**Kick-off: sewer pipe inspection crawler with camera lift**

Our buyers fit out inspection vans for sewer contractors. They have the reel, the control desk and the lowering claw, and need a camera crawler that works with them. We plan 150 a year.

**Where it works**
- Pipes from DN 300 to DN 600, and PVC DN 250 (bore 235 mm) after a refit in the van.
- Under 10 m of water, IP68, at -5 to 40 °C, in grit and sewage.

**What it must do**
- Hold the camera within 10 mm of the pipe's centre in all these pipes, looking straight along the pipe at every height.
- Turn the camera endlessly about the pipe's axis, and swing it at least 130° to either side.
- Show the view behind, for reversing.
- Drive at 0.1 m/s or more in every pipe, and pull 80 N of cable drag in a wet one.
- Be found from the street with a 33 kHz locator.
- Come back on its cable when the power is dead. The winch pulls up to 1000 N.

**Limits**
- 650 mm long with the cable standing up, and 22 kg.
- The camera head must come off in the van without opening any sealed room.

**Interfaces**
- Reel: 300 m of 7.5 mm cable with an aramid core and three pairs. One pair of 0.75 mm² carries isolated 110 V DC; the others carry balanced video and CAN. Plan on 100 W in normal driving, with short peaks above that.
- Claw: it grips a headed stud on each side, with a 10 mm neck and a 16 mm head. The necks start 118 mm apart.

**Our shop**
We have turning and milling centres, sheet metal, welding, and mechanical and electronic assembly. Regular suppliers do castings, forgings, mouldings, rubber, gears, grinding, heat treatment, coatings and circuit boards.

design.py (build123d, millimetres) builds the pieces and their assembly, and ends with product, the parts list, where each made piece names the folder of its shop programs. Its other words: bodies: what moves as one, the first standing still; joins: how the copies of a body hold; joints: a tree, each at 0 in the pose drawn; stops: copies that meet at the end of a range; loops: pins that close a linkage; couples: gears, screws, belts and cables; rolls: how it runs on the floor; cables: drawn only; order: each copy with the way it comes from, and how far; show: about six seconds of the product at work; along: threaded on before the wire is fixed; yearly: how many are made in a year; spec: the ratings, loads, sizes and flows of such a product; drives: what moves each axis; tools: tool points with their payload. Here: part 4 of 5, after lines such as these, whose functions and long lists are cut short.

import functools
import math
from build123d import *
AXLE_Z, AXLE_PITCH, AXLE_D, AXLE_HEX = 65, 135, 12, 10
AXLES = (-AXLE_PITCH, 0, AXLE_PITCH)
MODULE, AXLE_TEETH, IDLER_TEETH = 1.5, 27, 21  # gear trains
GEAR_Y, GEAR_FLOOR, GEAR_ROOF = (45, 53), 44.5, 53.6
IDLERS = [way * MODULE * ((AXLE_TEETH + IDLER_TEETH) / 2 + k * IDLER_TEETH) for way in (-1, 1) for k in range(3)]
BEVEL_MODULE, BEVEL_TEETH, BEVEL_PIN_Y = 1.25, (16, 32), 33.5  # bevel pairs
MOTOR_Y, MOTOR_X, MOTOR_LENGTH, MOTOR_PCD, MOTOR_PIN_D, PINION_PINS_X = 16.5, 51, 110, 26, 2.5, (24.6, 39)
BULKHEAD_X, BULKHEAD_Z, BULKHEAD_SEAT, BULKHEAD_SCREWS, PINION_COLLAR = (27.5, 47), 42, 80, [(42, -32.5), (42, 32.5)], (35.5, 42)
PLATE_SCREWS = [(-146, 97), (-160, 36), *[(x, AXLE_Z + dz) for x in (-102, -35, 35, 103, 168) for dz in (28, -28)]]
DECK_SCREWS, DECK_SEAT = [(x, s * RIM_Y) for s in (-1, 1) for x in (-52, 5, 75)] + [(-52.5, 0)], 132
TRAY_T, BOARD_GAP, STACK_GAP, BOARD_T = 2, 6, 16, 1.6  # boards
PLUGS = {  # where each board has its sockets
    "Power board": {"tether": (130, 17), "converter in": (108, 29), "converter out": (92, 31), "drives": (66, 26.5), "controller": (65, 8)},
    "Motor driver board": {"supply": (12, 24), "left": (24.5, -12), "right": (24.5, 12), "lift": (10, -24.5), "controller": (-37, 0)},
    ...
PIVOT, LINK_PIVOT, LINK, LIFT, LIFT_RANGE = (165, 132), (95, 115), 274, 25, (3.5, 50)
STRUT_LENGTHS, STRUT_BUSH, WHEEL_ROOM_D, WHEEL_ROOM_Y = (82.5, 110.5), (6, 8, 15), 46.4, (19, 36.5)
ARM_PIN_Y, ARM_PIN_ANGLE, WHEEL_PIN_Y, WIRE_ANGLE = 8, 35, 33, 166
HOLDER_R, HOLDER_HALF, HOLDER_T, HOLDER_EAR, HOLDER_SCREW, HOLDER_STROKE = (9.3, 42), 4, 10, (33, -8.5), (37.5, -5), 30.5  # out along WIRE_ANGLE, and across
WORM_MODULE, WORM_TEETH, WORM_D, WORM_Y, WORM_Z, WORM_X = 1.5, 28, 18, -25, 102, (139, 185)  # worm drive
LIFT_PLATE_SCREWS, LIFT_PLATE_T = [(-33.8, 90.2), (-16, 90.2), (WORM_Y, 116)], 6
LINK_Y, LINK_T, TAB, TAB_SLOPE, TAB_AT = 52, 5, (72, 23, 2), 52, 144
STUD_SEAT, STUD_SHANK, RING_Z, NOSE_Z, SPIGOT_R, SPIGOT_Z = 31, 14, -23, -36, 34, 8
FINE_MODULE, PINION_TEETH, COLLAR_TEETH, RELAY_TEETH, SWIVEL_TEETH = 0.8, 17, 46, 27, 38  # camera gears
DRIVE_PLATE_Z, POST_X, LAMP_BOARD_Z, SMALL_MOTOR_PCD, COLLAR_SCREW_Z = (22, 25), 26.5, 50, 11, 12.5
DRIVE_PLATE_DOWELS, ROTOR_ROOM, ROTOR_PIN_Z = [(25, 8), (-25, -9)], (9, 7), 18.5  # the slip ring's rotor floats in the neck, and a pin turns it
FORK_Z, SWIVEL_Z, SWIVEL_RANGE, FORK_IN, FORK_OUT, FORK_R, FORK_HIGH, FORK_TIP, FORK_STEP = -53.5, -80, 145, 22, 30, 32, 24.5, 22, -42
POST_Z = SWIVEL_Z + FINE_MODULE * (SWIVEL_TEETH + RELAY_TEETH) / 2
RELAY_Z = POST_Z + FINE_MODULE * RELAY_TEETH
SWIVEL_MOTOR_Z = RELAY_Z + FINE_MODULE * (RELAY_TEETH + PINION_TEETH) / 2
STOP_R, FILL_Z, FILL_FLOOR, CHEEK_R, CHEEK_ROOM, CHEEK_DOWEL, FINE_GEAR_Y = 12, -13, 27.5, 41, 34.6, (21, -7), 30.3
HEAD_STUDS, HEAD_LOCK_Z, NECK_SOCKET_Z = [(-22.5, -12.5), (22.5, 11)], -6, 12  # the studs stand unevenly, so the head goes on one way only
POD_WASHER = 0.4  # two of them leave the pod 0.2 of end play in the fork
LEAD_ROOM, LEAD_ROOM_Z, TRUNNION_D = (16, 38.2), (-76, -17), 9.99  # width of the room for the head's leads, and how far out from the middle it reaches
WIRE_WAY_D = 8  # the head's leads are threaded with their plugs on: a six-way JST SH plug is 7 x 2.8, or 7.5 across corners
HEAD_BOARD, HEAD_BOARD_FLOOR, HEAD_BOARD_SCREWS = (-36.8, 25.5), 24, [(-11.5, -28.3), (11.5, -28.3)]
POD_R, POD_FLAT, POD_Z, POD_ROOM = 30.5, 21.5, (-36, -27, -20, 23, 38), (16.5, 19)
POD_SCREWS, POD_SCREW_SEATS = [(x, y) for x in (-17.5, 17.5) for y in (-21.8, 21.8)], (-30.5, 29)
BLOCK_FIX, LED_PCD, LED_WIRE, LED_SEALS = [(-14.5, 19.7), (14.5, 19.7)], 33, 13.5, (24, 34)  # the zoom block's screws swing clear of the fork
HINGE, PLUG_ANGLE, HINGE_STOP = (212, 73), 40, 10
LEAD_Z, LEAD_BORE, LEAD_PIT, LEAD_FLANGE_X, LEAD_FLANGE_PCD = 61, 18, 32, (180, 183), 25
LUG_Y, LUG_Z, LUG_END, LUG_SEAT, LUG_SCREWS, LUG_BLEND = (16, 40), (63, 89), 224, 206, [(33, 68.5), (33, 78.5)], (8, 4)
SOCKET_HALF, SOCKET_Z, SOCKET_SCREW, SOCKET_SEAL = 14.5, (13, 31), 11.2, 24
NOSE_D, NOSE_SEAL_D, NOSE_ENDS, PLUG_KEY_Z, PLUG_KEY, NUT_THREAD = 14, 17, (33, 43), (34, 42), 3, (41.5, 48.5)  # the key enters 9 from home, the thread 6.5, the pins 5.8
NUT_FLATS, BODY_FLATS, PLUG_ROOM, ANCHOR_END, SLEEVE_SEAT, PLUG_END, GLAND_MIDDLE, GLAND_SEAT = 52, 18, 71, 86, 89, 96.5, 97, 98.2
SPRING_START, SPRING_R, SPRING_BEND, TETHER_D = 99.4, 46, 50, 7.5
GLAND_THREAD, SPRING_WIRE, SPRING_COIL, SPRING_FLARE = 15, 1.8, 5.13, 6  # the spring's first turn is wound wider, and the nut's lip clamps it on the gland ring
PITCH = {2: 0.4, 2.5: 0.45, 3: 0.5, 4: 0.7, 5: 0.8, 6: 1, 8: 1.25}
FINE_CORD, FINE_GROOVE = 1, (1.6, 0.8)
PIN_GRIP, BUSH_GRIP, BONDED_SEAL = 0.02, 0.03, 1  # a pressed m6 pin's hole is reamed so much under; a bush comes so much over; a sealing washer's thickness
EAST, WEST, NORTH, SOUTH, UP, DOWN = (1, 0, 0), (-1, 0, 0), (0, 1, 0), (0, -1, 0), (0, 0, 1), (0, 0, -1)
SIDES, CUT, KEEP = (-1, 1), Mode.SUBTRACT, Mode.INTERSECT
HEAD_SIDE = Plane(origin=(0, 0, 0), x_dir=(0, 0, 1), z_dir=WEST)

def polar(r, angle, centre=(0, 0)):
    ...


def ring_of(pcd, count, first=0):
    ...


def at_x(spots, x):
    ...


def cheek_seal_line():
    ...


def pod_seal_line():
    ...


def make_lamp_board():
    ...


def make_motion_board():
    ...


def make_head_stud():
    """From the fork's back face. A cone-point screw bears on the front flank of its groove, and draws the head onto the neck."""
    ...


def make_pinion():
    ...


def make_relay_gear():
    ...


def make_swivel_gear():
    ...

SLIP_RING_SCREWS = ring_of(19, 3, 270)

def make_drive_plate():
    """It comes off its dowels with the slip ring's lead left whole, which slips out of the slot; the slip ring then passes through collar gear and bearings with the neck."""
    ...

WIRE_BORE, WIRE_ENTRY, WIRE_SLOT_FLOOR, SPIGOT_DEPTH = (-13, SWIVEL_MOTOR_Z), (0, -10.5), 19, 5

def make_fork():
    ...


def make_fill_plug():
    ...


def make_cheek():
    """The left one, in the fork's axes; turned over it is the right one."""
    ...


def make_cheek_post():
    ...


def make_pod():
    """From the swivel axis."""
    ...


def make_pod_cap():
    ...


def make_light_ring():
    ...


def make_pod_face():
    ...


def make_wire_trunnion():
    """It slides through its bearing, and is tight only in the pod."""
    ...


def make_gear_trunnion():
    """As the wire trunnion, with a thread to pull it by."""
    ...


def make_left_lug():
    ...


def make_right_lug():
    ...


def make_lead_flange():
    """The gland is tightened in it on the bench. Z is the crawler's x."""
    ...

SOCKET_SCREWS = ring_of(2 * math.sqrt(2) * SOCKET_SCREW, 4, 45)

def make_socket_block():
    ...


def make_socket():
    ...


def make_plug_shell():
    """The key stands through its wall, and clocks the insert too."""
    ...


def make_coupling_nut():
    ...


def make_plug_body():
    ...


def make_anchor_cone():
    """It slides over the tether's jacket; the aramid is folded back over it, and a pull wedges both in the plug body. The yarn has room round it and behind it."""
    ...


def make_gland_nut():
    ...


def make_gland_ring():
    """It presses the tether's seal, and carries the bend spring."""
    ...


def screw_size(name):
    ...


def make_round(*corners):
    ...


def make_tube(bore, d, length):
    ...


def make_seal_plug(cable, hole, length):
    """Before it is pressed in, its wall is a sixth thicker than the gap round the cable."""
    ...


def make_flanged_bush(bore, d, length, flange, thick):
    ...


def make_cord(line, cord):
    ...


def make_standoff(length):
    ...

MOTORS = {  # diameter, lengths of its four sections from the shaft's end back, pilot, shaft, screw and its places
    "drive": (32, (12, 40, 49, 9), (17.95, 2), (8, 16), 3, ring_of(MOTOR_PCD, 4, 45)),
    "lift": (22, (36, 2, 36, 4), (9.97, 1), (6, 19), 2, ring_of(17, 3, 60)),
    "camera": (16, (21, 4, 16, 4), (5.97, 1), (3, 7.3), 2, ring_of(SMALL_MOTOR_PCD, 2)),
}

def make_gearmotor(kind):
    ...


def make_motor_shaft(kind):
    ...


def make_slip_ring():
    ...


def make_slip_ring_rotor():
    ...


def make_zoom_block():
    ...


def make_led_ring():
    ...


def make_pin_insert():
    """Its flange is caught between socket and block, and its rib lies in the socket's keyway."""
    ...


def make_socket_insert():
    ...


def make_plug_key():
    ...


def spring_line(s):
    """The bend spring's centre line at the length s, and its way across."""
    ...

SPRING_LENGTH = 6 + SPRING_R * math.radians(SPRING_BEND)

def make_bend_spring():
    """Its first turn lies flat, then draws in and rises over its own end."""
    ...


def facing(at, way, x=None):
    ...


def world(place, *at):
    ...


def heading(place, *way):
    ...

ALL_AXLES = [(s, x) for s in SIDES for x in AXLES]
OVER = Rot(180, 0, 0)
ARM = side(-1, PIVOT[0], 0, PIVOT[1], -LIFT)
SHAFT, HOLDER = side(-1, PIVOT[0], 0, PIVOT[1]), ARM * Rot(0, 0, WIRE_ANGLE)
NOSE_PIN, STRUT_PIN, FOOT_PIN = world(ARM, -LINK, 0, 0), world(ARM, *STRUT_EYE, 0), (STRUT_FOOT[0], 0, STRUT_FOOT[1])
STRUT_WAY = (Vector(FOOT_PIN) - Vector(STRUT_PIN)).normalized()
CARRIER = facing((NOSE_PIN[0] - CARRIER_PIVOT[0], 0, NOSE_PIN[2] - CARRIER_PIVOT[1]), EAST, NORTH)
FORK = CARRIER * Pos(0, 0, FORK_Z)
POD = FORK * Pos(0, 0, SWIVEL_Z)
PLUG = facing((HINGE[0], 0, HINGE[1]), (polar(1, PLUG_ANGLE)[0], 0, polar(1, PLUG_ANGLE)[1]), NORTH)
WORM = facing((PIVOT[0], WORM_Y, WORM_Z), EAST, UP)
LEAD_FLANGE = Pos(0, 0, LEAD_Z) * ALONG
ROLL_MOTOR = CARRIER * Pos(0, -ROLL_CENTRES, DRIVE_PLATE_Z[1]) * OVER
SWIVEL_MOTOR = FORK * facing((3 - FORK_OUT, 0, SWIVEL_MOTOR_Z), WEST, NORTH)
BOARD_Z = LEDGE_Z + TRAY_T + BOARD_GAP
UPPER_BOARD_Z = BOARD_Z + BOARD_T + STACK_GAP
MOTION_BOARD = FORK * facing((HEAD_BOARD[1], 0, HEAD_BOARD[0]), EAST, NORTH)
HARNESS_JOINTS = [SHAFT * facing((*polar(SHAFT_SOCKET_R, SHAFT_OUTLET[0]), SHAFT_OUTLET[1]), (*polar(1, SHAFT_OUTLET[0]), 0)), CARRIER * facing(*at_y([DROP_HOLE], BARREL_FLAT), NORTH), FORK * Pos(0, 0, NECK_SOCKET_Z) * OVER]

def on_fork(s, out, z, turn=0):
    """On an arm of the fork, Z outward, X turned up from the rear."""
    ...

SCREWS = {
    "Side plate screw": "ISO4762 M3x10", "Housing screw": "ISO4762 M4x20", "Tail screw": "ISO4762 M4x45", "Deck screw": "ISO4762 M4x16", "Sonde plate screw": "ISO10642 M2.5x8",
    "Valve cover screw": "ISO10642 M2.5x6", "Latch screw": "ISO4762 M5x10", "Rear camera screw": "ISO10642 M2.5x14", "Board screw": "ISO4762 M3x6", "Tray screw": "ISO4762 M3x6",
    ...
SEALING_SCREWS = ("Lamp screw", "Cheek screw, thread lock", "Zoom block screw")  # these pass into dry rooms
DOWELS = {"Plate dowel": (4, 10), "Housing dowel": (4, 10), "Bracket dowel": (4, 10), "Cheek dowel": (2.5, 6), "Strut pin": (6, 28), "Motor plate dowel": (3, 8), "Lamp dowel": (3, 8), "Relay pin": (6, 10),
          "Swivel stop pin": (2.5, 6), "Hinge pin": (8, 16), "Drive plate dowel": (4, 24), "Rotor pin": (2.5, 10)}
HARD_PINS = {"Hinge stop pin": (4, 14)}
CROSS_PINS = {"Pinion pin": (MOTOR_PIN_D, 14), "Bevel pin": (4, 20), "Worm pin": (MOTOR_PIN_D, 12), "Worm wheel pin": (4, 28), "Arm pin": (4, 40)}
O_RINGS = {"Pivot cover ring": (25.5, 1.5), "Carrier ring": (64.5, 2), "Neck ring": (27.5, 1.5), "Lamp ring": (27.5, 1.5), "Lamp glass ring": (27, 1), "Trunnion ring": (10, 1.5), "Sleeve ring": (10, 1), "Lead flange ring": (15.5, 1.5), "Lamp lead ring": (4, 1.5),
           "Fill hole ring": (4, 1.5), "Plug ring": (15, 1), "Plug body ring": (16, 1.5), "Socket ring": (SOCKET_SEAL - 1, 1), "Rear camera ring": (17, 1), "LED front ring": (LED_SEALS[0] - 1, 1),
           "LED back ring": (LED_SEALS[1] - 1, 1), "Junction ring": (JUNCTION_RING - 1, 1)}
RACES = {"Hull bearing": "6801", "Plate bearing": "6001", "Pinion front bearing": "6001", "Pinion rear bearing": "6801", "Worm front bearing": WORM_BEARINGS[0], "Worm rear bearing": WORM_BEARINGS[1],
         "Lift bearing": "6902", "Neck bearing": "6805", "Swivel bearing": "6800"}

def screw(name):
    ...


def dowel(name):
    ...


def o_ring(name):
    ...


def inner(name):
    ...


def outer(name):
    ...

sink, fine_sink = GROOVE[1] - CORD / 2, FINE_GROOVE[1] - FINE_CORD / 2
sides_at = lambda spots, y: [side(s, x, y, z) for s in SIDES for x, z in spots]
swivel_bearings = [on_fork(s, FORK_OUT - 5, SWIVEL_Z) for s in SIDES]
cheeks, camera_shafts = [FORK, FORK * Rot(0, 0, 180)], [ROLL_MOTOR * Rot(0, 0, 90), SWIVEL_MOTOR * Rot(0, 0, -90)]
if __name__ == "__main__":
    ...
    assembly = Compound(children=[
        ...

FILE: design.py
        *[CARRIER * Pos(s * POST_X, 0, SPIGOT_Z) * make_standoff(DRIVE_PLATE_Z[0] - SPIGOT_Z) for s in SIDES],  # Drive plate post
        CARRIER * make_drive_plate(),  # Drive plate-1
        *[at * make_gearmotor("camera") for at in (ROLL_MOTOR, SWIVEL_MOTOR)],  # Camera motor
        *[at * make_motor_shaft("camera") for at in camera_shafts],  # Camera motor shaft
        *[motor * Pos(*at, 3) * screw("Camera motor screw, thread lock") for motor in (ROLL_MOTOR, SWIVEL_MOTOR) for at in MOTORS["camera"][5]],  # Camera motor screw, thread lock
        *[at * Pos(0, 0, 3.3) * make_pinion() for at in camera_shafts],  # Pinion
        CARRIER * Pos(0, 0, DRIVE_PLATE_Z[1]) * make_slip_ring(),  # Slip ring-1
        CARRIER * Pos(0, 0, DRIVE_PLATE_Z[1]) * make_slip_ring_rotor(),  # Slip ring rotor-1
        CARRIER * facing((0, -12.3, ROTOR_PIN_Z), NORTH) * dowel("Rotor pin"),  # Rotor pin-1
        *[CARRIER * Pos(*at, SPIGOT_Z - 7) * dowel("Drive plate dowel") for at in DRIVE_PLATE_DOWELS],  # Drive plate dowel
        *[CARRIER * Pos(*at, DRIVE_PLATE_Z[1] + 2) * screw("Slip ring screw") for at in SLIP_RING_SCREWS],  # Slip ring screw
        *[CARRIER * Pos(s * POST_X, 0, DRIVE_PLATE_Z[1]) * make_standoff(LAMP_BOARD_Z - DRIVE_PLATE_Z[1]) for s in SIDES],  # Lamp board post
        CARRIER * Pos(0, 0, LAMP_BOARD_Z) * make_lamp_board(),  # Lamp driver board-1
        *[CARRIER * Pos(s * POST_X, 0, LAMP_BOARD_Z + BOARD_T) * screw("Lamp board screw") for s in SIDES],  # Lamp board screw
        # camera head
        FORK * make_fork(),  # Fork-1
        FORK * Pos(0, 0, -2.2) * o_ring("Neck ring"),  # Neck ring-1
        FORK * Pos(*WIRE_ENTRY, -SPIGOT_DEPTH) * OVER * make_seal_plug(1.4, WIRE_WAY_D, 4),  # Head grommet-1
        *[FORK * Pos(*at) * make_head_stud() for at in HEAD_STUDS],  # Head stud
        *[FORK * facing((x, y + s * 11.8, HEAD_LOCK_Z), (0, s, 0)) * screw("Head lock screw, thread lock") for s, (x, y) in zip(SIDES, HEAD_STUDS)],  # Head lock screw, thread lock
        FORK * facing((0, FILL_FLOOR + BONDED_SEAL, FILL_Z), NORTH, EAST) * make_fill_plug(),  # Fill plug-1
        *[at * make_cheek() for at in cheeks],  # Cheek
        *[at * HEAD_SIDE.offset(FORK_OUT - fine_sink).location * make_cord(cheek_seal_line, FINE_CORD) for at in cheeks],  # Cheek cord
        *[at * facing(*at_x([CHEEK_DOWEL], 3.5 - FORK_OUT), WEST) * dowel("Cheek dowel") for at in cheeks],  # Cheek dowel
        *[on_fork(s, FORK_OUT - 1.5, POST_Z) * make_cheek_post() for s in SIDES],  # Cheek post
        *[on_fork(s, CHEEK_R, POST_Z) * screw("Cheek screw, thread lock") for s in SIDES],  # Cheek screw, thread lock
        on_fork(-1, FORK_OUT - 5.6, RELAY_Z) * dowel("Relay pin"),  # Relay pin-1
        *[on_fork(-1, FINE_GEAR_Y, z) * make_relay_gear() for z in (POST_Z, RELAY_Z)],  # Relay gear
        on_fork(-1, FINE_GEAR_Y, SWIVEL_Z, 180) * make_swivel_gear(),  # Swivel gear-1
        on_fork(-1, FORK_OUT - 1.7, SWIVEL_Z - STOP_R) * dowel("Swivel stop pin"),  # Swivel stop pin-1
        *[at * inner("Swivel bearing") for at in swivel_bearings],  # Swivel bearing inner
        *[at * outer("Swivel bearing") for at in swivel_bearings],  # Swivel bearing outer
        *[on_fork(s, FORK_OUT - 6.3, SWIVEL_Z) * o_ring("Trunnion ring") for s in SIDES],  # Trunnion ring
        *[on_fork(s, POD_FLAT, SWIVEL_Z) * make_tube(10.1, 18, POD_WASHER) for s in SIDES],  # Pod thrust washer
        on_fork(-1, 0, SWIVEL_Z) * make_gear_trunnion(),  # Gear trunnion-1
        on_fork(1, 0, SWIVEL_Z) * make_wire_trunnion(),  # Wire trunnion-1
        MOTION_BOARD * make_motion_board(),  # Motion board-1
        *[FORK * facing(at, EAST) * make_tube(2.2, 4.5, HEAD_BOARD[1] - HEAD_BOARD_FLOOR) for at in at_x(HEAD_BOARD_SCREWS, HEAD_BOARD_FLOOR)],  # Motion board washer
        *[FORK * facing(at, EAST) * screw("Motion board screw") for at in at_x(HEAD_BOARD_SCREWS, HEAD_BOARD[1] + 1)],  # Motion board screw
        POD * make_pod(),  # Pod-1
        POD * make_pod_cap(),  # Pod cap-1
        POD * make_light_ring(),  # Light ring-1
        POD * make_pod_face(),  # Pod face-1
        *[POD * Pos(0, 0, z) * make_cord(pod_seal_line, FINE_CORD) for z in (POD_Z[2] + fine_sink, POD_Z[3] - fine_sink)],  # Pod cord
        *[POD * Pos(*at, POD_SCREW_SEATS[0]) * OVER * screw("Pod face screw") for at in POD_SCREWS],  # Pod face screw
        *[POD * Pos(*at, POD_SCREW_SEATS[1]) * screw("Pod cap screw") for at in POD_SCREWS],  # Pod cap screw
        POD * make_zoom_block(),  # Zoom camera-1
        *[POD * facing(at, WEST) * screw("Zoom block screw") for at in at_x(BLOCK_FIX, -POD_FLAT)],  # Zoom block screw
        POD * Pos(0, 0, POD_Z[1]) * make_led_ring(),  # LED ring-1
        POD * Pos(0, 0, POD_Z[1] - fine_sink) * o_ring("LED front ring"),  # LED front ring-1
        POD * Pos(0, 0, POD_Z[1] + 4 + fine_sink) * o_ring("LED back ring"),  # LED back ring-1
        POD * Pos(0, 0, POD_Z[0] + 1.2) * make_round((0, 0), (10, 0), (10, 3), (0, 3)),  # Camera window-1
        # tether
        Location() * make_left_lug(),  # Left lug-1
        Location() * make_right_lug(),  # Right lug-1
        *[facing((LUG_SEAT, s * y, z), EAST) * screw("Lug screw, thread lock") for s in SIDES for y, z in LUG_SCREWS],  # Lug screw, thread lock
        *[at * make_flanged_bush(8, 10, LINK_T, 15, 1) for at in sides_at([HINGE], LUG_Y[0])],  # Hinge bush
        *[at * dowel("Hinge pin") for at in sides_at([HINGE], 7.5)],  # Hinge pin
        *[at * dowel("Hinge stop pin") for at in sides_at([(HINGE[0] - HINGE_STOP, HINGE[1])], LUG_Y[0] - 4.5)],  # Hinge stop pin
        LEAD_FLANGE * make_lead_flange(),  # Lead flange-1
        LEAD_FLANGE * Pos(0, 0, LEAD_FLANGE_X[0] - 3) * o_ring("Lead flange ring"),  # Lead flange ring-1
        *[LEAD_FLANGE * Pos(*at, LEAD_FLANGE_X[1]) * screw("Lead flange screw") for at in ring_of(LEAD_FLANGE_PCD, 3, 30)],  # Lead flange screw
        LEAD_FLANGE * Pos(0, 0, LEAD_FLANGE_X[1]) * make_round((2, -7), (4, -7, 0.6), (4, 0), (7, 0), (7, 6, 1.5), (5, 6), (4.5, 11), (2, 11)),  # Lead gland-1
        PLUG * make_socket_block(),  # Socket block-1
        PLUG * Pos(0, 0, SOCKET_Z[0]) * make_round((2, 0), (3.75, 0, 0.5), (3.75, 9), (5.5, 9), (5.5, 10.5), (2, 10.5)),  # Lead grommet-1
        PLUG * Pos(0, 0, SOCKET_Z[1] - fine_sink) * o_ring("Socket ring"),  # Socket ring-1
        PLUG * make_socket(),  # Socket-1
        *[PLUG * Pos(*at, SOCKET_Z[1] + 3) * screw("Socket screw") for at in SOCKET_SCREWS],  # Socket screw
        PLUG * make_pin_insert(),  # Pin insert-1
        PLUG * make_socket_insert(),  # Socket insert-1
        PLUG * make_plug_key(),  # Plug key-1
        PLUG * make_plug_shell(),  # Plug shell-1
        PLUG * Pos(0, 0, 45.25) * o_ring("Plug ring"),  # Plug ring-1
        PLUG * make_coupling_nut(),  # Coupling nut-1
        PLUG * make_plug_body(),  # Plug body-1
        PLUG * Pos(0, 0, 60.5) * o_ring("Plug body ring"),  # Plug body ring-1
        PLUG * make_anchor_cone(),  # Anchor cone-1
        PLUG * make_round((3.7, SLEEVE_SEAT), (5.2, SLEEVE_SEAT, 0.5), (5.2, PLUG_END), (6.3, PLUG_END), (6.3, GLAND_SEAT + 0.25), (3.7, GLAND_SEAT + 0.25)),  # Tether seal-1
        PLUG * make_gland_ring(),  # Gland ring-1
        PLUG * make_gland_nut(),  # Gland nut-1
        PLUG * make_bend_spring(),  # Bend spring-1
    ])


# ================================================================ the product
def each(name, *numbers):
    """Names of copies: each("Pin", 3) is the first three, each("Pin", [2, 4]) those two."""
    numbers = numbers[0] if numbers else 1
    return [f"{name}-{k}" for k in (range(1, numbers + 1) if isinstance(numbers, int) else numbers)]


def one(*names):
    return [f"{name}-1" for name in names]


def tap(d, start, end, male=False, pitch=None):
    return {"male": male, "d": d, "pitch": pitch or PITCH[d], "from": list(start), "to": list(end)}


def along_z(d, pitch, start, end, male):
    return tap(d, (0, 0, start), (0, 0, end), male, pitch)


def made(material, finish, *names, **more):
    return {name: {"folder": name.lower().replace(" ", "_"), "material": material, "finish": finish, **more} for name in names}


def bought(what, finish, material, grams, *names, **more):
    return {name: {"bought": what, "finish": finish, "material": material, "grams": grams, **more} for name in names}


def motor(what, kind, grams, name):
    (shaft, length), m, spots = MOTORS[kind][3:]
    return {**bought(what, "blackened steel", "steel C45", grams, name, threads=[tap(m, (*at, 0), (*at, -2.2 * m)) for at in spots]), **bought(what, "steel", "steel C45", round(shaft ** 2 * (length + 6) / 165, 1), name + " shaft")}


def posts(length, name):
    return bought(f"hexagon spacer M3 x {length}, male and female", "brass", "brass C360", 0.2 * length + 0.3, name, threads=[along_z(3, 0.5, 0, -6, True), along_z(3, 0.5, length, length - 5.2, False)])


def sealing_screw(size):
    m, length = screw_size(size)
    return {"bought": f"countersunk sealing screw M{m:g} x {length:g} with an NBR O-ring under its head", "finish": "stainless steel", "material": SHEET, "grams": round(m * m * (length + m) / 190, 2),
            "threads": [along_z(m, PITCH[m], -0.62 * m, -length, True)]}


ALUMINIUM, STAINLESS, SHEET, PALE, BLACK = "aluminium 6061-T6", "stainless steel 303", "stainless steel 304", "#dfe0dc anodised aluminium", "#101016 anodised aluminium"
PIECES = {
    **made(ALUMINIUM, PALE, "Hull", "Upper housing", "Deck", "Rear camera housing", "Carrier barrel", "Carrier front", "Top block"),
    **made(ALUMINIUM, "#c4c8ca anodised aluminium", "Left side plate", "Right side plate", "Left lug", "Right lug"),
    **made(ALUMINIUM, "aluminium", "Wheel hub", "Motor bulkhead", "Drive motor plate", "Worm bracket", "Lift motor plate", "Drive plate", "Fork", "Pod", "Pod cap", "Pod face"),
    **made(ALUMINIUM, "aluminium", "Lamp cup", threads=[along_z(34, 1, 11, 6.6, True)]),
    **made(ALUMINIUM, BLACK, "Upper arm", "Lamp housing", "Neck"),
    **made(ALUMINIUM, "#c0141e paint", "Cheek"),
    **made("aluminium 5052-H32", "aluminium", "Board tray", "Seal ring"),
    **made("aluminium 5052-H32", BLACK, "Channel cover"),
    **made("acetal (POM)", "#26282c plastic", "Sonde plate"),
    **made("acrylic", "clear", "Light ring"),
    **made("rubber NR", "#3d434d rubber", "Large tyre", "Small tyre"),
    **made(STAINLESS, "stainless steel", "Left latch bar", "Right latch bar", "Rear camera plate", "Outer axle", "Middle axle", "Large wheel core", "Small wheel core", "Wheel cap",
           "Pivot cover", "Rear stud", "Pivot sleeve", "Cheek post", "Wire trunnion", "Gear trunnion", "Head stud", "Lead flange", "Socket block", "Anchor cone"),
    **made("stainless steel 420", "stainless steel", "Lift shaft", "Front stud"),  # from quenched and tempered bar
    **made("stainless steel 420", "stainless steel", "Seal sleeve"),  # hardened to 54 HRC, and plunge-ground
    **made(STAINLESS, "stainless steel", "Latch knob", threads=[along_z(6, 1, -8, -1.6, True)]),
    **made(STAINLESS, "stainless steel", "Fill plug", threads=[along_z(6, 1, -8, -1.6, True)]),
    **made(STAINLESS, "stainless steel", "Lamp bezel", threads=[along_z(34, 1, 5.3, 10.4, False)]),
    **made(STAINLESS, "stainless steel", "Socket", threads=[along_z(24, 1.5, 48, 37, True)]),
    **made(STAINLESS, "stainless steel", "Coupling nut", threads=[along_z(24, 1.5, *NUT_THREAD, False)]),
    **made(STAINLESS, "stainless steel", "Plug shell", threads=[along_z(18, 1, 68, 61.5, True)]),
    **made(STAINLESS, "stainless steel", "Plug body", threads=[along_z(18, 1, 61.7, 69, False), along_z(GLAND_THREAD, 1, PLUG_END, 92.6, True)]),
    **made(STAINLESS, "stainless steel", "Gland nut", threads=[along_z(GLAND_THREAD, 1, 91.3, 96.6, False)]),
    **made(SHEET, "stainless steel", "Lower link", "Guard tab", "Junction cover", "Valve cover"),
    **made("alloy steel 42CrMo4", "steel", "Axle gear", "Idler", "Worm", "Worm wheel hub", "Pinion shaft"),
    **made("brass C360", "brass", "Collar gear", "Relay gear", "Swivel gear"),
    **made(STAINLESS, "stainless steel", "Pinion"),
    **made("FR4", "green plastic", "Power board", "Motor driver board", "Controller board", "Lamp driver board", "Motion board"),
    **made("stainless steel 420", "stainless steel", "Idler pin"),  # hardened to 54 HRC, and ground
    **made(ALUMINIUM, "aluminium", "Plug holder"),
    **made(STAINLESS, "stainless steel", "Gland ring"),
    **{name: {"bought": size, "finish": "stainless steel"} for name, size in SCREWS.items()},
    **{name: sealing_screw(SCREWS[name]) for name in SEALING_SCREWS},
    **bought("cone-point set screw ISO 4027 M4 x 10", "stainless steel", SHEET, 0.7, "Head lock screw, thread lock", threads=[along_z(4, PITCH[4], 0, -8.5, True)]),
    **{name: {"bought": "ISO2338 %gx%g" % size, "finish": "stainless steel"} for name, size in DOWELS.items()},
    **{name: {"bought": f"hardened pin ISO 8734 C1 {d:g} x {length}", "finish": "stainless steel", "material": "stainless steel 420", "grams": round(d * d * length / 165, 1)} for name, (d, length) in HARD_PINS.items()},
    **{name: {"bought": f"heavy-duty coiled spring pin ISO 8748 C {d:g} x {length}", "finish": "stainless steel", "material": "stainless steel 420", "grams": round(d * d * length / 205, 1)} for name, (d, length) in CROSS_PINS.items()},
    **bought("hardened pull dowel ISO 8735 C1 6 x 36", "stainless steel", "stainless steel 420", 7.4, "Strut foot pin"),
    **bought("hardened pull dowel ISO 8735 C1 6 x 16", "stainless steel", "stainless steel 420", 2.9, "Bulkhead dowel"),
    **{name: {"bought": "ORING %gx%g" % size} for name, size in O_RINGS.items()},
    **{f"{name} {ring}": {"bought": "BEARING " + size} for name, size in RACES.items() for ring in ("inner", "outer")},
    **bought("angular-contact ball bearing 71900, 10 x 22 x 6, 25 degrees", "steel", "bearing steel 100Cr6", 4.5, "Worm front bearing inner", "Worm front bearing outer"),
    **bought("angular-contact ball bearing 719/8, 8 x 19 x 6, 25 degrees", "steel", "bearing steel 100Cr6", 3.5, "Worm rear bearing inner", "Worm rear bearing outer"),
    **bought("shim ring DIN 988 16 x 22, 0.5 or as picked", "steel", "steel DC01", 0.7, "Worm shim"),
    "Tray nut": {"bought": "CLINCH M3"},
    "Link clip": {"bought": "DIN6799 6", "finish": "stainless steel"},
    **bought("O-ring, 2 mm cord, NBR 70", "black rubber", "rubber NBR", 2.5, "Side plate cord", "Hull cord", "Deck cord"),
    **bought("O-ring, 1 mm cord, NBR 70", "black rubber", "rubber NBR", 0.2, "Cheek cord", "Pod cord", "Junction cord"),
    **bought("bonded seal M6, NBR lip in a stainless washer", "stainless steel", SHEET, 0.3, "Fill seal"),
    **bought("bonded seal M4, NBR lip in a stainless washer", "stainless steel", SHEET, 0.15, "Carrier fill seal"),
    **bought("silicone potting compound", "black rubber", "silicone", 4, "Sonde potting"),
    **bought("thermal putty pad 28 x 20 x 6, 3 W/mK", "grey rubber", "silicone", 9, "Heat pad"),
    **bought("radial pressure seal 16 x 24 x 5, NBR, stainless spring, 5 bar", "black rubber", "rubber NBR", 3, "Axle seal"),
    **bought("double-acting twin-lip seal 18 x 24 x 3, NBR, 3 bar", "black rubber", "rubber NBR", 1.3, "Lift seal"),
    **bought("double-acting twin-lip seal 28 x 38 x 7, NBR, 3 bar", "black rubber", "rubber NBR", 7, "Neck seal"),
    **bought("cable gland M8, IP68, for 3 to 5 mm, with its sealing washer", "black plastic", "PA6", 2, "Lead gland", threads=[along_z(8, 1.25, 0, -7, True)]),
    **bought("grommet for a 4 mm cable, NBR", "black rubber", "rubber NBR", 0.5, "Lead grommet"),
    **bought("slit grommet for a 2.5 mm cable, NBR", "black rubber", "rubber NBR", 0.2, "Harness grommet"),
    **bought("sealing grommet for a 2.5 mm cable, NBR, captive on the harness", "black rubber", "rubber NBR", 0.2, "Junction grommet"),
    **bought("sealing grommet for a 1.4 mm cable, NBR, captive on its lead", "black rubber", "rubber NBR", 0.2, "Head grommet"),
    **bought("sealing grommet for a 1.2 mm cable, NBR", "black rubber", "rubber NBR", 0.05, "Lamp lead grommet"),
    **bought("gland sealing sleeve for a 7.5 mm cable, NBR", "black rubber", "rubber NBR", 1.2, "Tether seal"),
    **bought("parallel key DIN 6885 B 4 x 4 x 8", "steel", "steel C45", 1, "Axle key"),
    **bought("parallel key DIN 6885 A 3 x 3 x 8, stainless", "stainless steel", "stainless steel 316", 0.5, "Plug key"),
    **bought("tolerance ring 28 x 9, a torque limiter that slips at 30 N m", "steel", "stainless spring steel 301", 2, "Lift clutch ring"),
    **bought(f"thrust washer 10 x 18 x {POD_WASHER}, PTFE", "white plastic", "PTFE", 0.2, "Pod thrust washer"),
    **bought("washer DIN 9021 M5", "stainless steel", SHEET, 1.5, "Hub washer"),
    **bought("nylon spacer washer M2 x 1.5", "white plastic", "PA6", 0.01, "Motion board washer"),
    **bought("sintered bronze bush 8 x 10 x 8", "bronze", "sintered bronze", 1.6, "Idler bush"),
    **bought("flanged polymer bush 8 x 10 x 6, bore E10", "dark grey plastic", "acetal (POM)", 0.4, "Link bush", "Hinge bush"),
    **bought("polymer bush 8 x 10 x 10, bore E10", "dark grey plastic", "acetal (POM)", 0.4, "Carrier bush"),
    **bought("polymer bush 6 x 8 x 15, bore E10", "dark grey plastic", "acetal (POM)", 0.5, "Strut bush"),
    **posts(BOARD_GAP, "Board post"), **posts(STACK_GAP, "Stack post"), **posts(DRIVE_PLATE_Z[0] - SPIGOT_Z, "Drive plate post"), **posts(LAMP_BOARD_Z - DRIVE_PLATE_Z[1], "Lamp board post"),
    **bought("bevel gear, module 1.25, 32 teeth, hardened", "steel", "steel C45", 50, "Bevel wheel"),
    **bought("bevel gear, module 1.25, 16 teeth, hardened", "steel", "steel C45", 14, "Bevel pinion"),
    **bought("throated worm wheel, module 1.5, 28 teeth, for a single-start worm of 18 mm, bronze CuSn12Ni", "bronze", "phosphor bronze", 62, "Worm wheel"),
    **motor("DC motor 24 V 50 W 6400 rpm with 32 mm planetary gearhead 103:1, 6 N m, cross-drilled 8 mm shaft, with fail-safe clutch 24 V 6 W, encoder and suppression", "drive", 480, "Drive motor"),
    **motor("DC motor 24 V 15 W 5400 rpm with 22 mm planetary gearhead 231:1, 1.6 N m, cross-drilled shaft, with slip clutch, encoder and suppression", "lift", 150, "Lift motor"),
    **motor("DC motor 12 V 2 W 5000 rpm with 16 mm planetary gearhead 370:1, 0.3 N m, with slip clutch, magnetic encoder and suppression", "camera", 42, "Camera motor"),
    **bought("stainless gas spring 6/15, 28 mm stroke, 200 N, with wiper and a black-coated tube", "black paint", "stainless steel 316", 55, "Gas spring"),
    **bought("stainless gas spring 6/15, 28 mm stroke, 200 N, with wiper and a black-coated tube", "chrome", "stainless steel 316", 20, "Gas spring rod"),
    **bought("isolated DC/DC converter, 43 to 160 V in, 24 V 200 W out, potted, with leads and plugs", "aluminium", ALUMINIUM, 180, "Converter"),
    **bought("hollow-shaft potentiometer 10 k with two end switches", "black plastic", "PBT-GF30", 4, "Lift potentiometer", "Lift potentiometer wiper"),
    **bought("capsule slip ring, 12 ways, 2 A, with a drive slot in its rotor", "black plastic", "PBT-GF30", 6, "Slip ring", "Slip ring rotor"),
    **bought("sonde coil 33 kHz, 1.06 mH on a ferrite U-core, 12 V 0.5 W", "copper", "copper", 13, "Sonde coil"),
    **bought("nitrogen fill valve M6", "brass", "brass C360", 3.5, "Fill valve", threads=[along_z(6, 1, 0, -8, True)]),

    **bought("press-in check valve 2.5 x 6.5, stainless, opens at 0.4 bar", "stainless steel", "stainless steel 303", 0.2, "Fill check valve"),
    **bought("rear camera module with LEDs, 12 V 1 W", "black plastic", "ABS", 4, "Rear camera"),
    **bought("10x zoom camera block, 1/4 inch CCD, 12 V 2.5 W", "black plastic", "ABS", 95, "Zoom camera", threads=[tap(2, (-POD_ROOM[0], *at), (4 - POD_ROOM[0], *at)) for at in BLOCK_FIX]),
    **bought("potted LED ring with six lenses, 12 V 3 W", "white plastic", "PC", 7, "LED ring"),
    **bought("LED lamp module with reflector, 3 V 2 W", "chrome", ALUMINIUM, 5, "Lamp LED"),
    **bought("toughened glass window 30 x 3", "clear", "glass", 5.3, "Lamp glass"),
    **bought("sapphire window 20 x 3", "clear", "glass", 3.7, "Camera window"),
    **bought("sapphire window 15 x 2", "clear", "glass", 1.4, "Rear window"),
    **bought("sealed connector insert with flange and key, six pins, 250 V 5 A", "black plastic", "PBT-GF30", 5, "Pin insert"),
    **bought("sealed connector insert with keyway, six sockets, 250 V 5 A", "black plastic", "PBT-GF30", 3, "Socket insert"),
    **bought("keyed miniature socket 8 mm, six ways, 2 A, IP68, with leads", "black plastic", "PBT-GF30", 0.5, "Harness socket"),
    **bought("keyed miniature plug 6 mm, six ways, 2 A, IP68, NBR, moulded onto its cable", "black rubber", "rubber NBR", 0.3, "Harness plug"),
    **bought("cable bend protector coil, 12 mm, with a flared end turn", "stainless steel", SHEET, 12, "Bend spring"),
}


def put(copies, way=UP, travel=40, **more):
    return {"put": copies if isinstance(copies, list) else [copies], "from": list(way), "travel": travel, **more}


def group(name, first, *steps):
    return {"group": name, "steps": [{"put": first if isinstance(first, list) else [first]}, *steps]}


def fit(name, first, steps, way=UP, travel=40, path=None):
    """Builds a group aside and puts it in."""
    return [group(name, first, *steps), {"put": ["@" + name], "path": path} if path else put("@" + name, way, travel)]


def half(name, s, count=1):
    """The left (s = -1) or right copies of a piece that has count of them on each side."""
    return each(name, [k + 1 + count * (s > 0) for k in range(count)])


def rings(name, *numbers):
    return each(name + " inner", list(numbers)) + each(name + " outer", list(numbers))


def hinge(name, on, at, axis=NORTH, moves=None, **more):
    return {"name": name, "type": "hinge", "on": on, "moves": moves or name, "at": list(at), "axis": list(axis), **more}


def geared(follows, drive, ratio, *between):
    return {"follows": follows, "drive": drive, "ratio": ratio, "between": list(between)}


def joined(how, *pairs):
    return [[a, b, how] for many, b in pairs for a in (many if isinstance(many, list) else [many])]


HAND = {-1: "left", 1: "right"}
BODIES, JOINTS, COUPLES, JOINS, RUNNING_GEAR, PINIONS_IN, WHEELS_ON = {"hull": one("Hull")}, [], [], [], [], [], []
for s in SIDES:
    hand, out, first = HAND[s], (0, s, 0), 3 * (s > 0)
    plate, axles = f"{hand.capitalize()} side plate-1", [first + 1, first + 2, first + 3]
    bevel, pinion = half("Bevel wheel", s)[0], half("Bevel pinion", s)[0]
    RUNNING_GEAR += [put(rings("Hull bearing", *axles), out, 15), put(half("Idler pin", s, 6) + half("Plate dowel", s, 2), out, 20), {"put": [bevel], "path": [[0, -3 * s, 0], [0, 0, 70]]}]
    JOINS += joined("press", (each("Hull bearing outer", axles) + half("Idler pin", s, 6) + half("Plate dowel", s, 2), "Hull-1"), (each("Axle seal", axles + [k + 6 for k in axles]), plate))
    train = {}
    for k, x, place in zip(axles, AXLES, ("front", "middle", "rear")):
        name, n = f"{hand} {place} wheel", (s > 0) + 1 if x == 0 else 2 * (s > 0) + 1 + (x > 0)
        shaft, gear = f"{'Outer' if x else 'Middle'} axle-{n}", f"Axle gear-{k}"
        core, rubber = (f"{'Large' if x else 'Small'} {what}-{n}" for what in ("wheel core", "tyre"))
        end_screw, wheel_screws = f"Axle screw, thread lock-{k}", each("Wheel screw, thread lock", [3 * n - 2, 3 * n - 1, 3 * n])
        own = [f"Wheel hub-{n}", f"Hub washer-{n}", *wheel_screws] if x else [f"Wheel cap-{n}", bevel, f"Bevel pin-{n}"]
        keys = each("Axle key", [k] if x else [k, len(ALL_AXLES) + n])
        BODIES[name] = [shaft, gear, *keys, f"Hull bearing inner-{k}", f"Plate bearing inner-{k}", f"Seal sleeve-{k}", f"Sleeve ring-{k}", end_screw, core, rubber, *own]
        JOINTS.append(hinge(name, "hull", (x, s * GEAR_Y[1], AXLE_Z)))
        JOINS += [[rubber, core, "overmould"], [f"Plate bearing inner-{k}", shaft, "press"]] + [[f"Bevel pin-{n}", held, "press"] for held in (shaft, bevel)] * (x == 0)
        train[x] = (name, gear, AXLE_TEETH)
        RUNNING_GEAR += fit(name + " axle", shaft, [*[put(key, way, 10) for key, way in zip(keys, (EAST, WEST))], put(gear, (0, -s, 0), 35), put(rings("Plate bearing", k), out, 40), put(f"Sleeve ring-{k}", out, 20)], out, 35)
        wheel = fit(name, core, [put(rubber, out, 35)], out, 35)  # the tyre is cured onto its core in the mould
        WHEELS_ON += [put(own[0], out, 20), put(own[1], out, 30), put(end_screw, out, 35), *wheel, put(wheel_screws, out, 25)] if x else [*wheel, put(own[0], out, 10), put(end_screw, out, 20)]
    RUNNING_GEAR.append(put(half("Bevel pin", s), UP, 60))
    for k, x in enumerate(IDLERS, 1 + 2 * first):
        BODIES[f"idler {k}"] = [f"Idler-{k}", f"Idler bush-{k}"]
        JOINTS.append(hinge(f"idler {k}", "hull", (x, s * GEAR_Y[1], AXLE_Z)))
        JOINS.append([f"Idler bush-{k}", f"Idler-{k}", "press"])
        train[x] = (f"idler {k}", f"Idler-{k}", IDLER_TEETH)
        RUNNING_GEAR += fit(f"idler {k}", f"Idler-{k}", [put(f"Idler bush-{k}", out, 12)], out, 15)
    chain = [train[x] for x in sorted(train, reverse=True)]
    COUPLES += [geared(b[0], a[0], -a[2] / b[2], b[1], a[1]) for a, b in zip(chain, chain[1:])]
    n, pinion_shaft, (gear_pin, motor_pin) = 1 + (s > 0), half("Pinion shaft", s)[0], half("Pinion pin", s, 2)
    inners, outers = ([f"Pinion {end} bearing {ring}-{n}" for end in ("front", "rear")] for ring in ("inner", "outer"))
    BODIES[f"{hand} drive shaft"] = [*half("Drive motor shaft", s), pinion_shaft, pinion, gear_pin, motor_pin, *inners]
    JOINS += joined("press", ([gear_pin, motor_pin, *inners], pinion_shaft), (gear_pin, pinion), (motor_pin, *half("Drive motor shaft", s)), (outers, "Motor bulkhead-1"))
    PINIONS_IN += fit(f"{hand} pinion", pinion_shaft, [put(rings("Pinion front bearing", n), WEST, 25), put(rings("Pinion rear bearing", n), EAST, 10), put(pinion, WEST, 20), put(gear_pin, UP, 20)], WEST, 25)
    JOINTS.append(hinge(f"{hand} drive shaft", "hull", (BULKHEAD_X[1], s * MOTOR_Y, AXLE_Z), EAST))
    COUPLES.append(geared(f"{hand} drive shaft", f"{hand} middle wheel", -s * BEVEL_TEETH[1] / BEVEL_TEETH[0], pinion, bevel))
    RUNNING_GEAR += fit(f"{hand} side plate", plate, [put(each("Axle seal", axles), (0, -s, 0), 22), put(each("Axle seal", [k + 6 for k in axles]), out, 10), put(half("Side plate cord", s), (0, -s, 0), 10)], out, 45)
    RUNNING_GEAR += [put(half("Side plate screw", s, len(PLATE_SCREWS)), out, 20), put(each("Seal sleeve", axles), out, 30)]

BODIES |= {
    "worm": one("Worm", "Worm pin", "Lift motor shaft", "Worm front bearing inner", "Worm rear bearing inner"),
    "arm": one("Upper arm", "Channel cover", "Arm pin", "Lift shaft", "Worm wheel", "Worm wheel hub", "Lift clutch ring", "Worm wheel pin", "Lift potentiometer wiper", "Strut pin", "Harness socket", "Harness plug")
    + one("Harness grommet", "Plug holder", "Plug holder screw, thread lock") + each("Channel cover screw", 3) + each("Lift bearing inner", 2) + each("Pivot sleeve", 2) + each("Carrier pivot screw, thread lock", 2),
    **{f"{HAND[s]} link": half("Lower link", s) + half("Guard tab", s) + half("Link bush", s, 2) for s in SIDES},
    "gas spring": one("Gas spring", "Strut bush"),
    "gas spring rod": ["Gas spring rod-1", "Strut bush-2"],
    "carrier": one("Carrier barrel", "Carrier front", "Carrier ring", "Neck seal", "Seal ring", "Top block", "Fill check valve", "Fill hole ring", "Carrier fill screw", "Carrier fill seal", "Junction cover", "Drive plate", "Camera motor",
                   "Slip ring", "Lamp driver board", "Junction grommet", "Junction ring", "Junction cord") + ["Harness socket-2", "Harness plug-2"] + each("Link clip", [2, 4]) + each("Carrier screw", 6) + each("Seal ring screw", 6) + each("Slip ring screw", 3)
    + [copy for name in ("Front stud", "Junction screw", "Carrier bush", "Lamp housing", "Neck bearing outer", "Drive plate post", "Drive plate dowel", "Camera motor screw, thread lock", "Lamp board post", "Lamp board screw") for copy in each(name, 2)]
    + [copy for name in ("Top block screw", "Lamp housing screw", "Lamp dowel", "Lamp lead ring", "Lamp lead grommet", "Lamp cup", "Lamp ring", "Lamp screw", "Lamp LED", "Lamp glass ring", "Lamp glass", "Lamp bezel") for copy in each(name, 4)],
    "roll pinion": one("Camera motor shaft", "Pinion"),
    "fork": one("Fork", "Neck", "Neck ring", "Collar gear", "Collar set screw, thread lock", "Slip ring rotor", "Rotor pin", "Fill plug", "Relay pin", "Motion board", "Head grommet")
    + ["Camera motor-2", "Fill seal-2", "Fill check valve-2", "Harness socket-3", "Harness plug-3"] + each("Camera motor screw, thread lock", [3, 4])
    + [copy for name in ("Neck bearing inner", "Head stud", "Head lock screw, thread lock", "Cheek", "Cheek cord", "Cheek dowel", "Cheek post", "Cheek screw, thread lock", "Swivel bearing outer", "Trunnion ring",
                         "Motion board washer", "Motion board screw") for copy in each(name, 2)],
    "swivel pinion": ["Camera motor shaft-2", "Pinion-2"],
    "front relay gear": ["Relay gear-1"],
    "rear relay gear": ["Relay gear-2"],
    "pod": one("Pod", "Pod cap", "Light ring", "Pod face", "Zoom camera", "LED ring", "LED front ring", "LED back ring", "Camera window", "Gear trunnion", "Wire trunnion", "Swivel gear", "Swivel stop pin")
    + each("Swivel bearing inner", 2) + each("Pod thrust washer", 2) + each("Pod cord", 2) + each("Zoom block screw", 2) + each("Pod face screw", 4) + each("Pod cap screw", 4),
    "plug": one("Socket block", "Socket", "Pin insert", "Socket insert", "Plug shell", "Plug ring", "Coupling nut", "Plug body", "Tether seal", "Gland ring", "Gland nut", "Bend spring", "Lead grommet")
    + one("Socket ring", "Plug key", "Plug body ring", "Anchor cone") + each("Hinge pin", 2) + each("Socket screw", 4),
}
JOINTS += [
    hinge("lift", "hull", world(SHAFT, 0, 0, 0), moves="arm", range=[angle - LIFT for angle in LIFT_RANGE]),
    hinge("worm", "hull", world(WORM, 0, 0, 0), EAST),
    hinge("carrier pivot", "arm", NOSE_PIN, moves="carrier"),
    *[hinge(f"{HAND[s]} link", "hull", (LINK_PIVOT[0], s * (LINK_Y + LINK_T / 2), LINK_PIVOT[1])) for s in SIDES],
    hinge("gas spring", "arm", STRUT_PIN),
    {"name": "gas spring rod", "type": "slide", "on": "gas spring", "moves": "gas spring rod", "at": list(STRUT_PIN), "axis": list(STRUT_WAY), "range": [round(length - math.dist(STRUT_PIN, FOOT_PIN), 2) for length in STRUT_LENGTHS]},
    hinge("camera rotation", "carrier", world(FORK, 0, 0, 0), EAST, "fork"),
    hinge("roll pinion", "carrier", world(ROLL_MOTOR, 0, 0, 0), EAST),
    hinge("camera swivel", "fork", world(POD, 0, 0, 0), moves="pod", range=[-SWIVEL_RANGE, SWIVEL_RANGE]),
    *[hinge(name, "fork", world(FORK, -FINE_GEAR_Y, 0, z)) for name, z in (("front relay gear", POST_Z), ("rear relay gear", RELAY_Z), ("swivel pinion", SWIVEL_MOTOR_Z))],
    hinge("cable hinge", "hull", world(PLUG, 0, 0, 0), SOUTH, "plug", range=[-PLUG_ANGLE, 90 - PLUG_ANGLE], slack=True),  # it swings freely between its stops
]
COUPLES += [
    geared("worm", "lift", WORM_TEETH, *one("Worm", "Worm wheel")),
    geared("roll pinion", "camera rotation", -COLLAR_TEETH / PINION_TEETH, *one("Pinion", "Collar gear")),
    geared("front relay gear", "camera swivel", -SWIVEL_TEETH / RELAY_TEETH, *one("Relay gear", "Swivel gear")),
    geared("rear relay gear", "front relay gear", -1, "Relay gear-2", "Relay gear-1"),
    geared("swivel pinion", "rear relay gear", -RELAY_TEETH / PINION_TEETH, "Pinion-2", "Relay gear-2"),
]
JOINS += joined(
    "press", (each("Housing dowel", 2) + each("Bracket dowel", 2), "Hull-1"), (each("Tray nut", 4), "Board tray-1"), (each("Lift seal", 2) + each("Rear stud", 2) + one("Strut foot pin"), "Upper housing-1"),
    (each("Bulkhead dowel", 2) + each("Motor plate dowel", 2), "Motor bulkhead-1"), (one("Worm front bearing inner", "Worm rear bearing inner"), "Worm-1"),
    (one("Arm pin", "Worm wheel pin") + each("Lift bearing inner", 2) + one("Harness grommet"), "Lift shaft-1"), (one("Strut pin", "Arm pin"), "Upper arm-1"), ("Worm pin-1", "Lift motor shaft-1"),
    (one("Worm wheel pin", "Lift clutch ring"), "Worm wheel hub-1"), ("Lift clutch ring-1", "Worm wheel-1"), ("Strut bush-1", "Gas spring-1"), ("Strut bush-2", "Gas spring rod-1"),
    *[(half("Link bush", s, 2), *half("Lower link", s)) for s in SIDES], (each("Front stud", 2) + each("Neck bearing outer", 2) + one("Neck seal") + each("Lamp dowel", 4) + each("Drive plate dowel", 2) + each("Lamp lead grommet", 4), "Carrier front-1"),
    (each("Carrier bush", 2) + one("Junction grommet"), "Top block-1"), ("Fill check valve-1", "Carrier barrel-1"), *[(f"Harness plug-{k}", f"Harness socket-{k}") for k in (1, 2, 3)],
    (each("Swivel bearing outer", 2) + each("Cheek dowel", 2) + ["Relay pin-1", "Fill check valve-2", "Head grommet-1"], "Fork-1"), (one("Gear trunnion", "Wire trunnion"), "Pod-1"),
    (one("Gear trunnion", "Swivel stop pin"), "Swivel gear-1"), (one("Neck bearing inner", "Rotor pin") + each("Head stud", 2), "Neck-1"), ("Plug key-1", "Plug shell-1"),
    *[(half("Hinge bush", s) + half("Hinge stop pin", s), f"{HAND[s].capitalize()} lug-1") for s in SIDES], (each("Hinge pin", 2) + one("Lead grommet"), "Socket block-1"))
JOINS += joined("weld", *[(f"Guard tab-{k}", f"Lower link-{k}") for k in (1, 2)])
JOINS += joined("glue", (one("Sonde coil", "Deck"), "Sonde potting-1"), ("Rear camera-1", "Rear camera housing-1"), ("Rear window-1", "Rear camera plate-1"), ("Camera window-1", "Pod face-1"),
                *[(f"Pinion-{k}", f"Camera motor shaft-{k}") for k in (1, 2)], ("Lift potentiometer-1", "Upper housing-1"), ("Lift potentiometer wiper-1", "Lift shaft-1"),
                ("Pin insert-1", "Socket-1"), ("Socket insert-1", "Plug shell-1"), ("Harness plug-1", "Plug holder-1"), *[(f"Lamp LED-{k}", f"Lamp cup-{k}") for k in range(1, 5)],
                ("Harness socket-1", "Lift shaft-1"), ("Harness socket-2", "Carrier barrel-1"), ("Harness socket-3", "Neck-1"), ("Heat pad-1", "Board tray-1"))  # the pad holds by its own tack
JOINS += joined("snap", *[(f"Link clip-{k}", stud) for k, stud in enumerate(("Rear stud-1", "Front stud-1", "Rear stud-2", "Front stud-2"), 1)])

both = lambda name, travel, count=1: [put(half(name, s, count), (0, s, 0), travel) for s in SIDES]
OUTWARD, INWARD, ARM_UP, WIRE_WAY = heading(PLUG, 0, 0, 1), heading(PLUG, 0, 0, -1), heading(ARM, 0, 1, 0), heading(HARNESS_JOINTS[0], 0, 0, 1)
ORDER = [
    {"put": one("Hull")}, *RUNNING_GEAR, put("Converter-1", UP, 80), put(each("Converter screw", 4), UP, 80),
    *fit("drive unit", "Motor bulkhead-1", [
        *PINIONS_IN, put(each("Motor plate dowel", 2), EAST, 10),
        *fit("drive motors", "Drive motor plate-1", [*[put(half("Drive motor", s) + half("Drive motor shaft", s), EAST, 30) for s in SIDES], put(each("Drive motor screw, thread lock", 8), WEST, 25)], EAST, 20),
        put(each("Motor plate screw, thread lock", 2), EAST, 120), put(each("Pinion pin", [2, 4]), UP, 32)], path=[[6, 0, 0], [0, 0, 70]]),
    put(each("Bulkhead dowel", 2), UP, 75), put(each("Bulkhead screw", 2) + one("Bulkhead foot screw") + each("Bracket dowel", 2), UP, 75),
    *fit("worm drive", "Worm bracket-1", [
        *fit("worm", "Worm-1", [put(rings("Worm front bearing", 1), WEST, 10), put(rings("Worm rear bearing", 1), EAST, 10)], WEST, 50), put("Worm shim-1", WEST, 5),
        *fit("lift motor", "Lift motor plate-1", [put(one("Lift motor", "Lift motor shaft"), WEST, 20), put(each("Lift motor screw, thread lock", 3), EAST, 20)], WEST, 22),
        put(each("Lift plate screw", 3), WEST, 15), put("Worm pin-1", UP, 20)]),
    put(each("Bracket screw", 2), UP, 30),
    *fit("board tray", "Board tray-1", [put(each("Tray nut", 4), DOWN, 5), put("Heat pad-1", UP, 5)]), put(one("Tray screw") + each("Board post", 8), UP, 25), put(one("Power board", "Motor driver board")), put(each("Stack post", 4) + each("Board screw", 4), UP, 20),
    put("Controller board-1"), put(each("Board screw", [5, 6, 7, 8]), UP, 10),
    # the tether's lead is made up on the bench with its gland and hinge, and is plugged in while the hull is open
    *fit("lead entry", "Lead flange-1", [put("Lead flange ring-1", WEST, 6), put("Lead gland-1", EAST, 15)], EAST, 25), put(each("Lead flange screw", 3), EAST, 25),
    *fit("cable hinge", "Socket block-1", [
        *both("Hinge pin", 12), put(one("Lead grommet", "Socket ring"), OUTWARD, 20), *fit("socket", "Socket-1", [put("Pin insert-1", INWARD, 25)], OUTWARD, 12), put(each("Socket screw", 4), OUTWARD, 25),
        *[step for s in SIDES for step in fit(f"{HAND[s]} lug", f"{HAND[s].capitalize()} lug-1", [put(half("Hinge bush", s) + half("Hinge stop pin", s), (0, -s, 0), 12)], (0, s, 0), 12)]], EAST, 30),
    put(each("Lug screw, thread lock", 4), EAST, 35), put(one("Hull cord") + each("Housing dowel", 2), UP, 10),
    *fit("lift", "Upper housing-1", [
        put("Lift seal-1", SOUTH, 40), *both("Rear stud", 12), *fit("gas spring", one("Gas spring", "Gas spring rod"), [put(each("Strut bush", 2), NORTH, 20)], -STRUT_WAY, 60), put("Strut foot pin-1", NORTH, 65),
        put("Upper arm-1", ARM_UP, 60), put("Strut pin-1", SOUTH, 35), *fit("worm wheel", "Worm wheel hub-1", [put("Lift clutch ring-1", NORTH, 12), put("Worm wheel-1", NORTH, 15)], DOWN, 55),
        *fit("lift shaft", "Lift shaft-1", [put("Harness socket-1", WIRE_WAY, 10)], NORTH, 100),  # the socket lies under the shaft's skin, and its leads in the bore, while the shaft slides in
        put("Lift seal-2", NORTH, 40), put("Harness grommet-1", DOWN, 30), put("Arm pin-1", heading(ARM, *polar(1, ARM_PIN_ANGLE), 0), 45), put("Worm wheel pin-1", DOWN, 45), put(one("Lift potentiometer", "Lift potentiometer wiper"), NORTH, 35),
        *[step for s in SIDES for step in (put(rings("Lift bearing", 1 + (s > 0)), (0, s, 0), 20), *fit(f"{HAND[s]} pivot cover", half("Pivot cover", s), [put(half("Pivot cover ring", s), (0, -s, 0), 8)], (0, s, 0), 12))],
        *both("Pivot cover screw", 10, 4), *fit("rear camera", "Rear camera housing-1", [put("Rear camera ring-1", WEST, 5), put("Rear camera ring-2", EAST, 5), put("Rear camera-1", EAST, 20)], EAST, 15),
        *fit("rear window", "Rear camera plate-1", [put("Rear window-1", WEST, 5)], EAST, 10), put(each("Rear camera screw", 4), EAST, 18)], UP, 50),
    put(each("Housing screw", 6), UP, 25), put(each("Tail screw", 2), DOWN, 100), put("Deck cord-1", UP, 3),
    *fit("deck", "Deck-1", [put(one("Sonde coil", "Fill seal"), UP, 20), {"put": one("Sonde potting"), "in_place": "poured"}, put("Fill valve-1", UP, 20), put(one("Sonde plate", "Valve cover"), UP, 10),
                            put(each("Sonde plate screw", 2) + each("Valve cover screw", 2), UP, 12)], path=[[0, 0, 1], [-180, 0, 0]]),
    put(each("Deck screw", len(DECK_SCREWS)), UP, 30),
    *[put(f"{HAND[s].capitalize()} latch bar-1", (0, s, 0), 15) for s in SIDES], *both("Latch screw", 15, 2), *both("Latch knob", 12),
    *fit("carrier", "Carrier front-1", [
        put(rings("Neck bearing", 1), WEST, 20), put("Neck seal-1", WEST, 10), put("Seal ring-1", WEST, 5), put(each("Seal ring screw", 6), WEST, 12), put("Carrier ring-1", EAST, 10), *both("Front stud", 20),
        *fit("neck", "Neck-1", [put(each("Head stud", 2), EAST, 20), put("Rotor pin-1", DOWN, 12), put(["Neck ring-1", "Harness socket-3"], WEST, 28)], WEST, 65),  # a tube backs the front bearing's inner ring from behind
        put(rings("Neck bearing", 2), EAST, 25), put("Collar gear-1", EAST, 20), put("Collar set screw, thread lock-1", UP, 10), put(each("Drive plate post", 2) + each("Drive plate dowel", 2), EAST, 10),
        *fit("roll drive", "Drive plate-1", [put(one("Camera motor", "Camera motor shaft"), EAST, 12), put(each("Camera motor screw, thread lock", 2), WEST, 10), put("Pinion-1", WEST, 8), put(one("Slip ring", "Slip ring rotor"), EAST, 15),
                                             put(each("Slip ring screw", 3), EAST, 20)], EAST, 15),
        put(each("Lamp board post", 2), EAST, 10), put("Lamp driver board-1", EAST, 25), put(each("Lamp board screw", 2), EAST, 10),
        *[step for k, way in ((1, UP), (2, DOWN)) for lamps in [[2 * k - 1, 2 * k]] for step in (
            put(each("Lamp lead grommet", lamps) + each("Lamp dowel", lamps), way, 10), put(each("Lamp lead ring", lamps), way, 5), *fit(f"lamp bar {k}", f"Lamp housing-{k}", [
                *[step for n in lamps for step in fit(f"lamp {n}", f"Lamp cup-{n}", [put(f"Lamp ring-{n}", EAST, 12), put([f"Lamp LED-{n}", f"Lamp glass ring-{n}"], WEST, 16), put(f"Lamp glass-{n}", WEST, 5),
                                                                                     put(f"Lamp bezel-{n}", WEST, 12)], WEST, 15)], put(each("Lamp screw", lamps), EAST, 14)], way, 20),
            put(each("Lamp housing screw", lamps), way, 50))],
        *fit("barrel", "Carrier barrel-1", [put(["Harness socket-2", "Fill check valve-1"], UP, 12)], EAST, 80), put(each("Carrier screw", 6), WEST, 35),
        put(["Fill hole ring-1", "Harness plug-2"], UP, 15), *fit("top block", "Top block-1", [*both("Carrier bush", 14), put("Junction ring-1", DOWN, 5)], UP, 20), put("Junction grommet-1", EAST, 28), put("Junction cord-1", UP, 5),
        put(each("Top block screw", 4) + one("Carrier fill seal", "Junction cover"), UP, 25), put(each("Junction screw", 2) + one("Carrier fill screw"), UP, 15)], WEST, 80),
    *both("Pivot sleeve", 15), *both("Carrier pivot screw, thread lock", 25),
    *fit("arm plug", "Plug holder-1", [put("Harness plug-1", [-v for v in WIRE_WAY], 8)], path=[[HOLDER_STROKE * v for v in WIRE_WAY], [0, 25, 0]]), put("Plug holder screw, thread lock-1", NORTH, 25),
    put("Channel cover-1", NORTH, 5), put(each("Channel cover screw", 3), NORTH, 10),
    *[step for s in SIDES for step in fit(f"{HAND[s]} link", half("Lower link", s), [put(half("Guard tab", s), ARM_UP, 10), put(half("Link bush", s, 2), (0, -s, 0), 10)], (0, s, 0), 15)],
    put(each("Link clip", 4), EAST, 14), put("Harness plug-3", WEST, 25),
    *fit("camera head", "Fork-1", [
        put("Head grommet-1", EAST, 12), *both("Trunnion ring", 10), *[put(rings("Swivel bearing", 1 + (s > 0)), (0, s, 0), 10) for s in SIDES],
        *fit("pod", "Pod-1", [put("Zoom camera-1", EAST, 60), put(each("Zoom block screw", 2), SOUTH, 12), put("Pod cord-2", EAST, 8), put("Pod cap-1", EAST, 10), put(each("Pod cap screw", 4), EAST, 22),
                              *both("Pod thrust washer", 5)], WEST, 65),
        put("Wire trunnion-1", NORTH, 20),  # the pod's leads hang out of its open front until here, and are then drawn through the trunnion
        put("Pod cord-1", WEST, 15), put("Light ring-1", WEST, 15), put("LED back ring-1", WEST, 12), put("LED ring-1", WEST, 12),
        *fit("pod face", "Pod face-1", [put(one("Camera window", "LED front ring"), EAST, 10)], WEST, 12), put(each("Pod face screw", 4), WEST, 25),
        put(["Camera motor-2", "Camera motor shaft-2"], NORTH, 70), put(each("Camera motor screw, thread lock", [3, 4]), SOUTH, 10),
        put(["Pinion-2", "Relay pin-1", "Cheek post-1"], SOUTH, 10), *fit("swivel gear", "Swivel gear-1", [put(one("Swivel stop pin", "Gear trunnion"), NORTH, 10)], SOUTH, 20), put("Relay gear-1", SOUTH, 10), put("Relay gear-2", SOUTH, 10),
        put(each("Motion board washer", 2) + ["Cheek post-2"], NORTH, 10), put("Motion board-1", NORTH, 10), put(each("Motion board screw", 2), NORTH, 10),
        put("Fill check valve-2", UP, 25), put("Fill seal-2", UP, 8), put("Fill plug-1", UP, 15),
        *both("Cheek dowel", 8), *both("Cheek cord", 10), *both("Cheek", 12), *both("Cheek screw, thread lock", 20)], WEST, 25),  # the head is shut, filled and tested on the bench
    put("Head lock screw, thread lock-1", DOWN, 20), put("Head lock screw, thread lock-2", UP, 20),
    *WHEELS_ON,
    *fit("plug", "Plug shell-1", [put(one("Socket insert", "Plug ring"), INWARD, 15), put("Plug key-1", NORTH, 5), put("Coupling nut-1", OUTWARD, 35), put("Plug body ring-1", OUTWARD, 12),
                                  *fit("anchor", "Plug body-1", [put("Anchor cone-1", INWARD, 30), put("Tether seal-1", OUTWARD, 12)], OUTWARD, 12), put("Gland ring-1", OUTWARD, 5),
                                  *fit("gland", "Bend spring-1", [{"put": one("Gland nut"), "along": "Bend spring-1"}], OUTWARD, 10)], OUTWARD, 15),
]


def cable(d, colour, *legs):
    """Each leg is a body, a place and corners there. The corners are rounded to three diameters."""
    corners = [(body, Vector(world(place, *at))) for body, place, *spots in legs for at in spots]
    ways = [(b - a).normalized() for (_, a), (_, b) in zip(corners, corners[1:])]
    through = [(*corners[0], ways[0])]
    for (body, at), before, after in zip(corners[1:], ways, ways[1:]):
        lead = 3.15 * d * math.tan(math.radians(before.get_angle(after)) / 2)
        through += [(body, at - before * lead, before), (body, at + after * lead, after)] if lead > 0.4 else [(body, at, after)]
    return {"d": d, "finish": colour, "through": [[body, [round(v, 2) for v in at], [round(v, 3) for v in way]] for body, at, way in [*through, (*corners[-1], ways[-1])]]}


def pair(lead, d, colour, *shift):
    """A lead and a second one that runs beside it."""
    return lead, {"d": d, "finish": colour, "through": [[body, [round(v + s, 2) for v, s in zip(at, shift)], way] for body, at, way in lead["through"]]}


def socket(board, name, z):
    return (*PLUGS[board][name], z)


def tether():
    """Its end at the crawler: the rest and its reel are left out."""
    bend = [spring_line(s) for s in (6, SPRING_LENGTH / 2, SPRING_LENGTH)]
    through = [[world(PLUG, 0, 0, 54), OUTWARD], *[[world(PLUG, *at), heading(PLUG, *Vector(EAST).cross(across))] for at, across in bend]]
    through += [[(x, 0, z), (polar(1, angle)[0], 0, polar(1, angle)[1])] for x, z, angle in ((303, 201, 112), (288, 224, 134), (257, 246, 149), (207, 276.5, 147))]
    return {"d": TETHER_D, "finish": "#e8701e rubber", "through": [["plug", list(at), list(way)] for at, way in through]}


HERE, GREY, RED = Location(), "grey plastic", "red plastic"
LOW_PLUG, HIGH_PLUG, LAMP_PLUG, WAY_Z = BOARD_Z + 10.2, UPPER_BOARD_Z + 8.8, LAMP_BOARD_Z - 4.9, 112.5
HEAD_PLUG, IN_CHEEK = HEAD_BOARD[1] + 1 + 6.3, LEAD_ROOM[1] - 0.8  # a mated JST SH plug stands 6.3 high
MOTOR_END, LIFT_MOTOR_END = MOTOR_X + MOTOR_LENGTH, WORM_X[0] - LIFT_PLATE_T - sum(MOTORS["lift"][1])
POWER, DRIVER, CONTROLLER, LAMP_DRIVER, MOTION = PLUGS
SONDE_PLUG = PLUGS[CONTROLLER]["sonde"]


def head_socket(name, y):
    """The top of a plug on the motion board, and the corner over it."""
    across, along = PLUGS[MOTION][name]
    return [(x, across + y, HEAD_BOARD[0] + along) for x in (HEAD_PLUG, IN_CHEEK)]
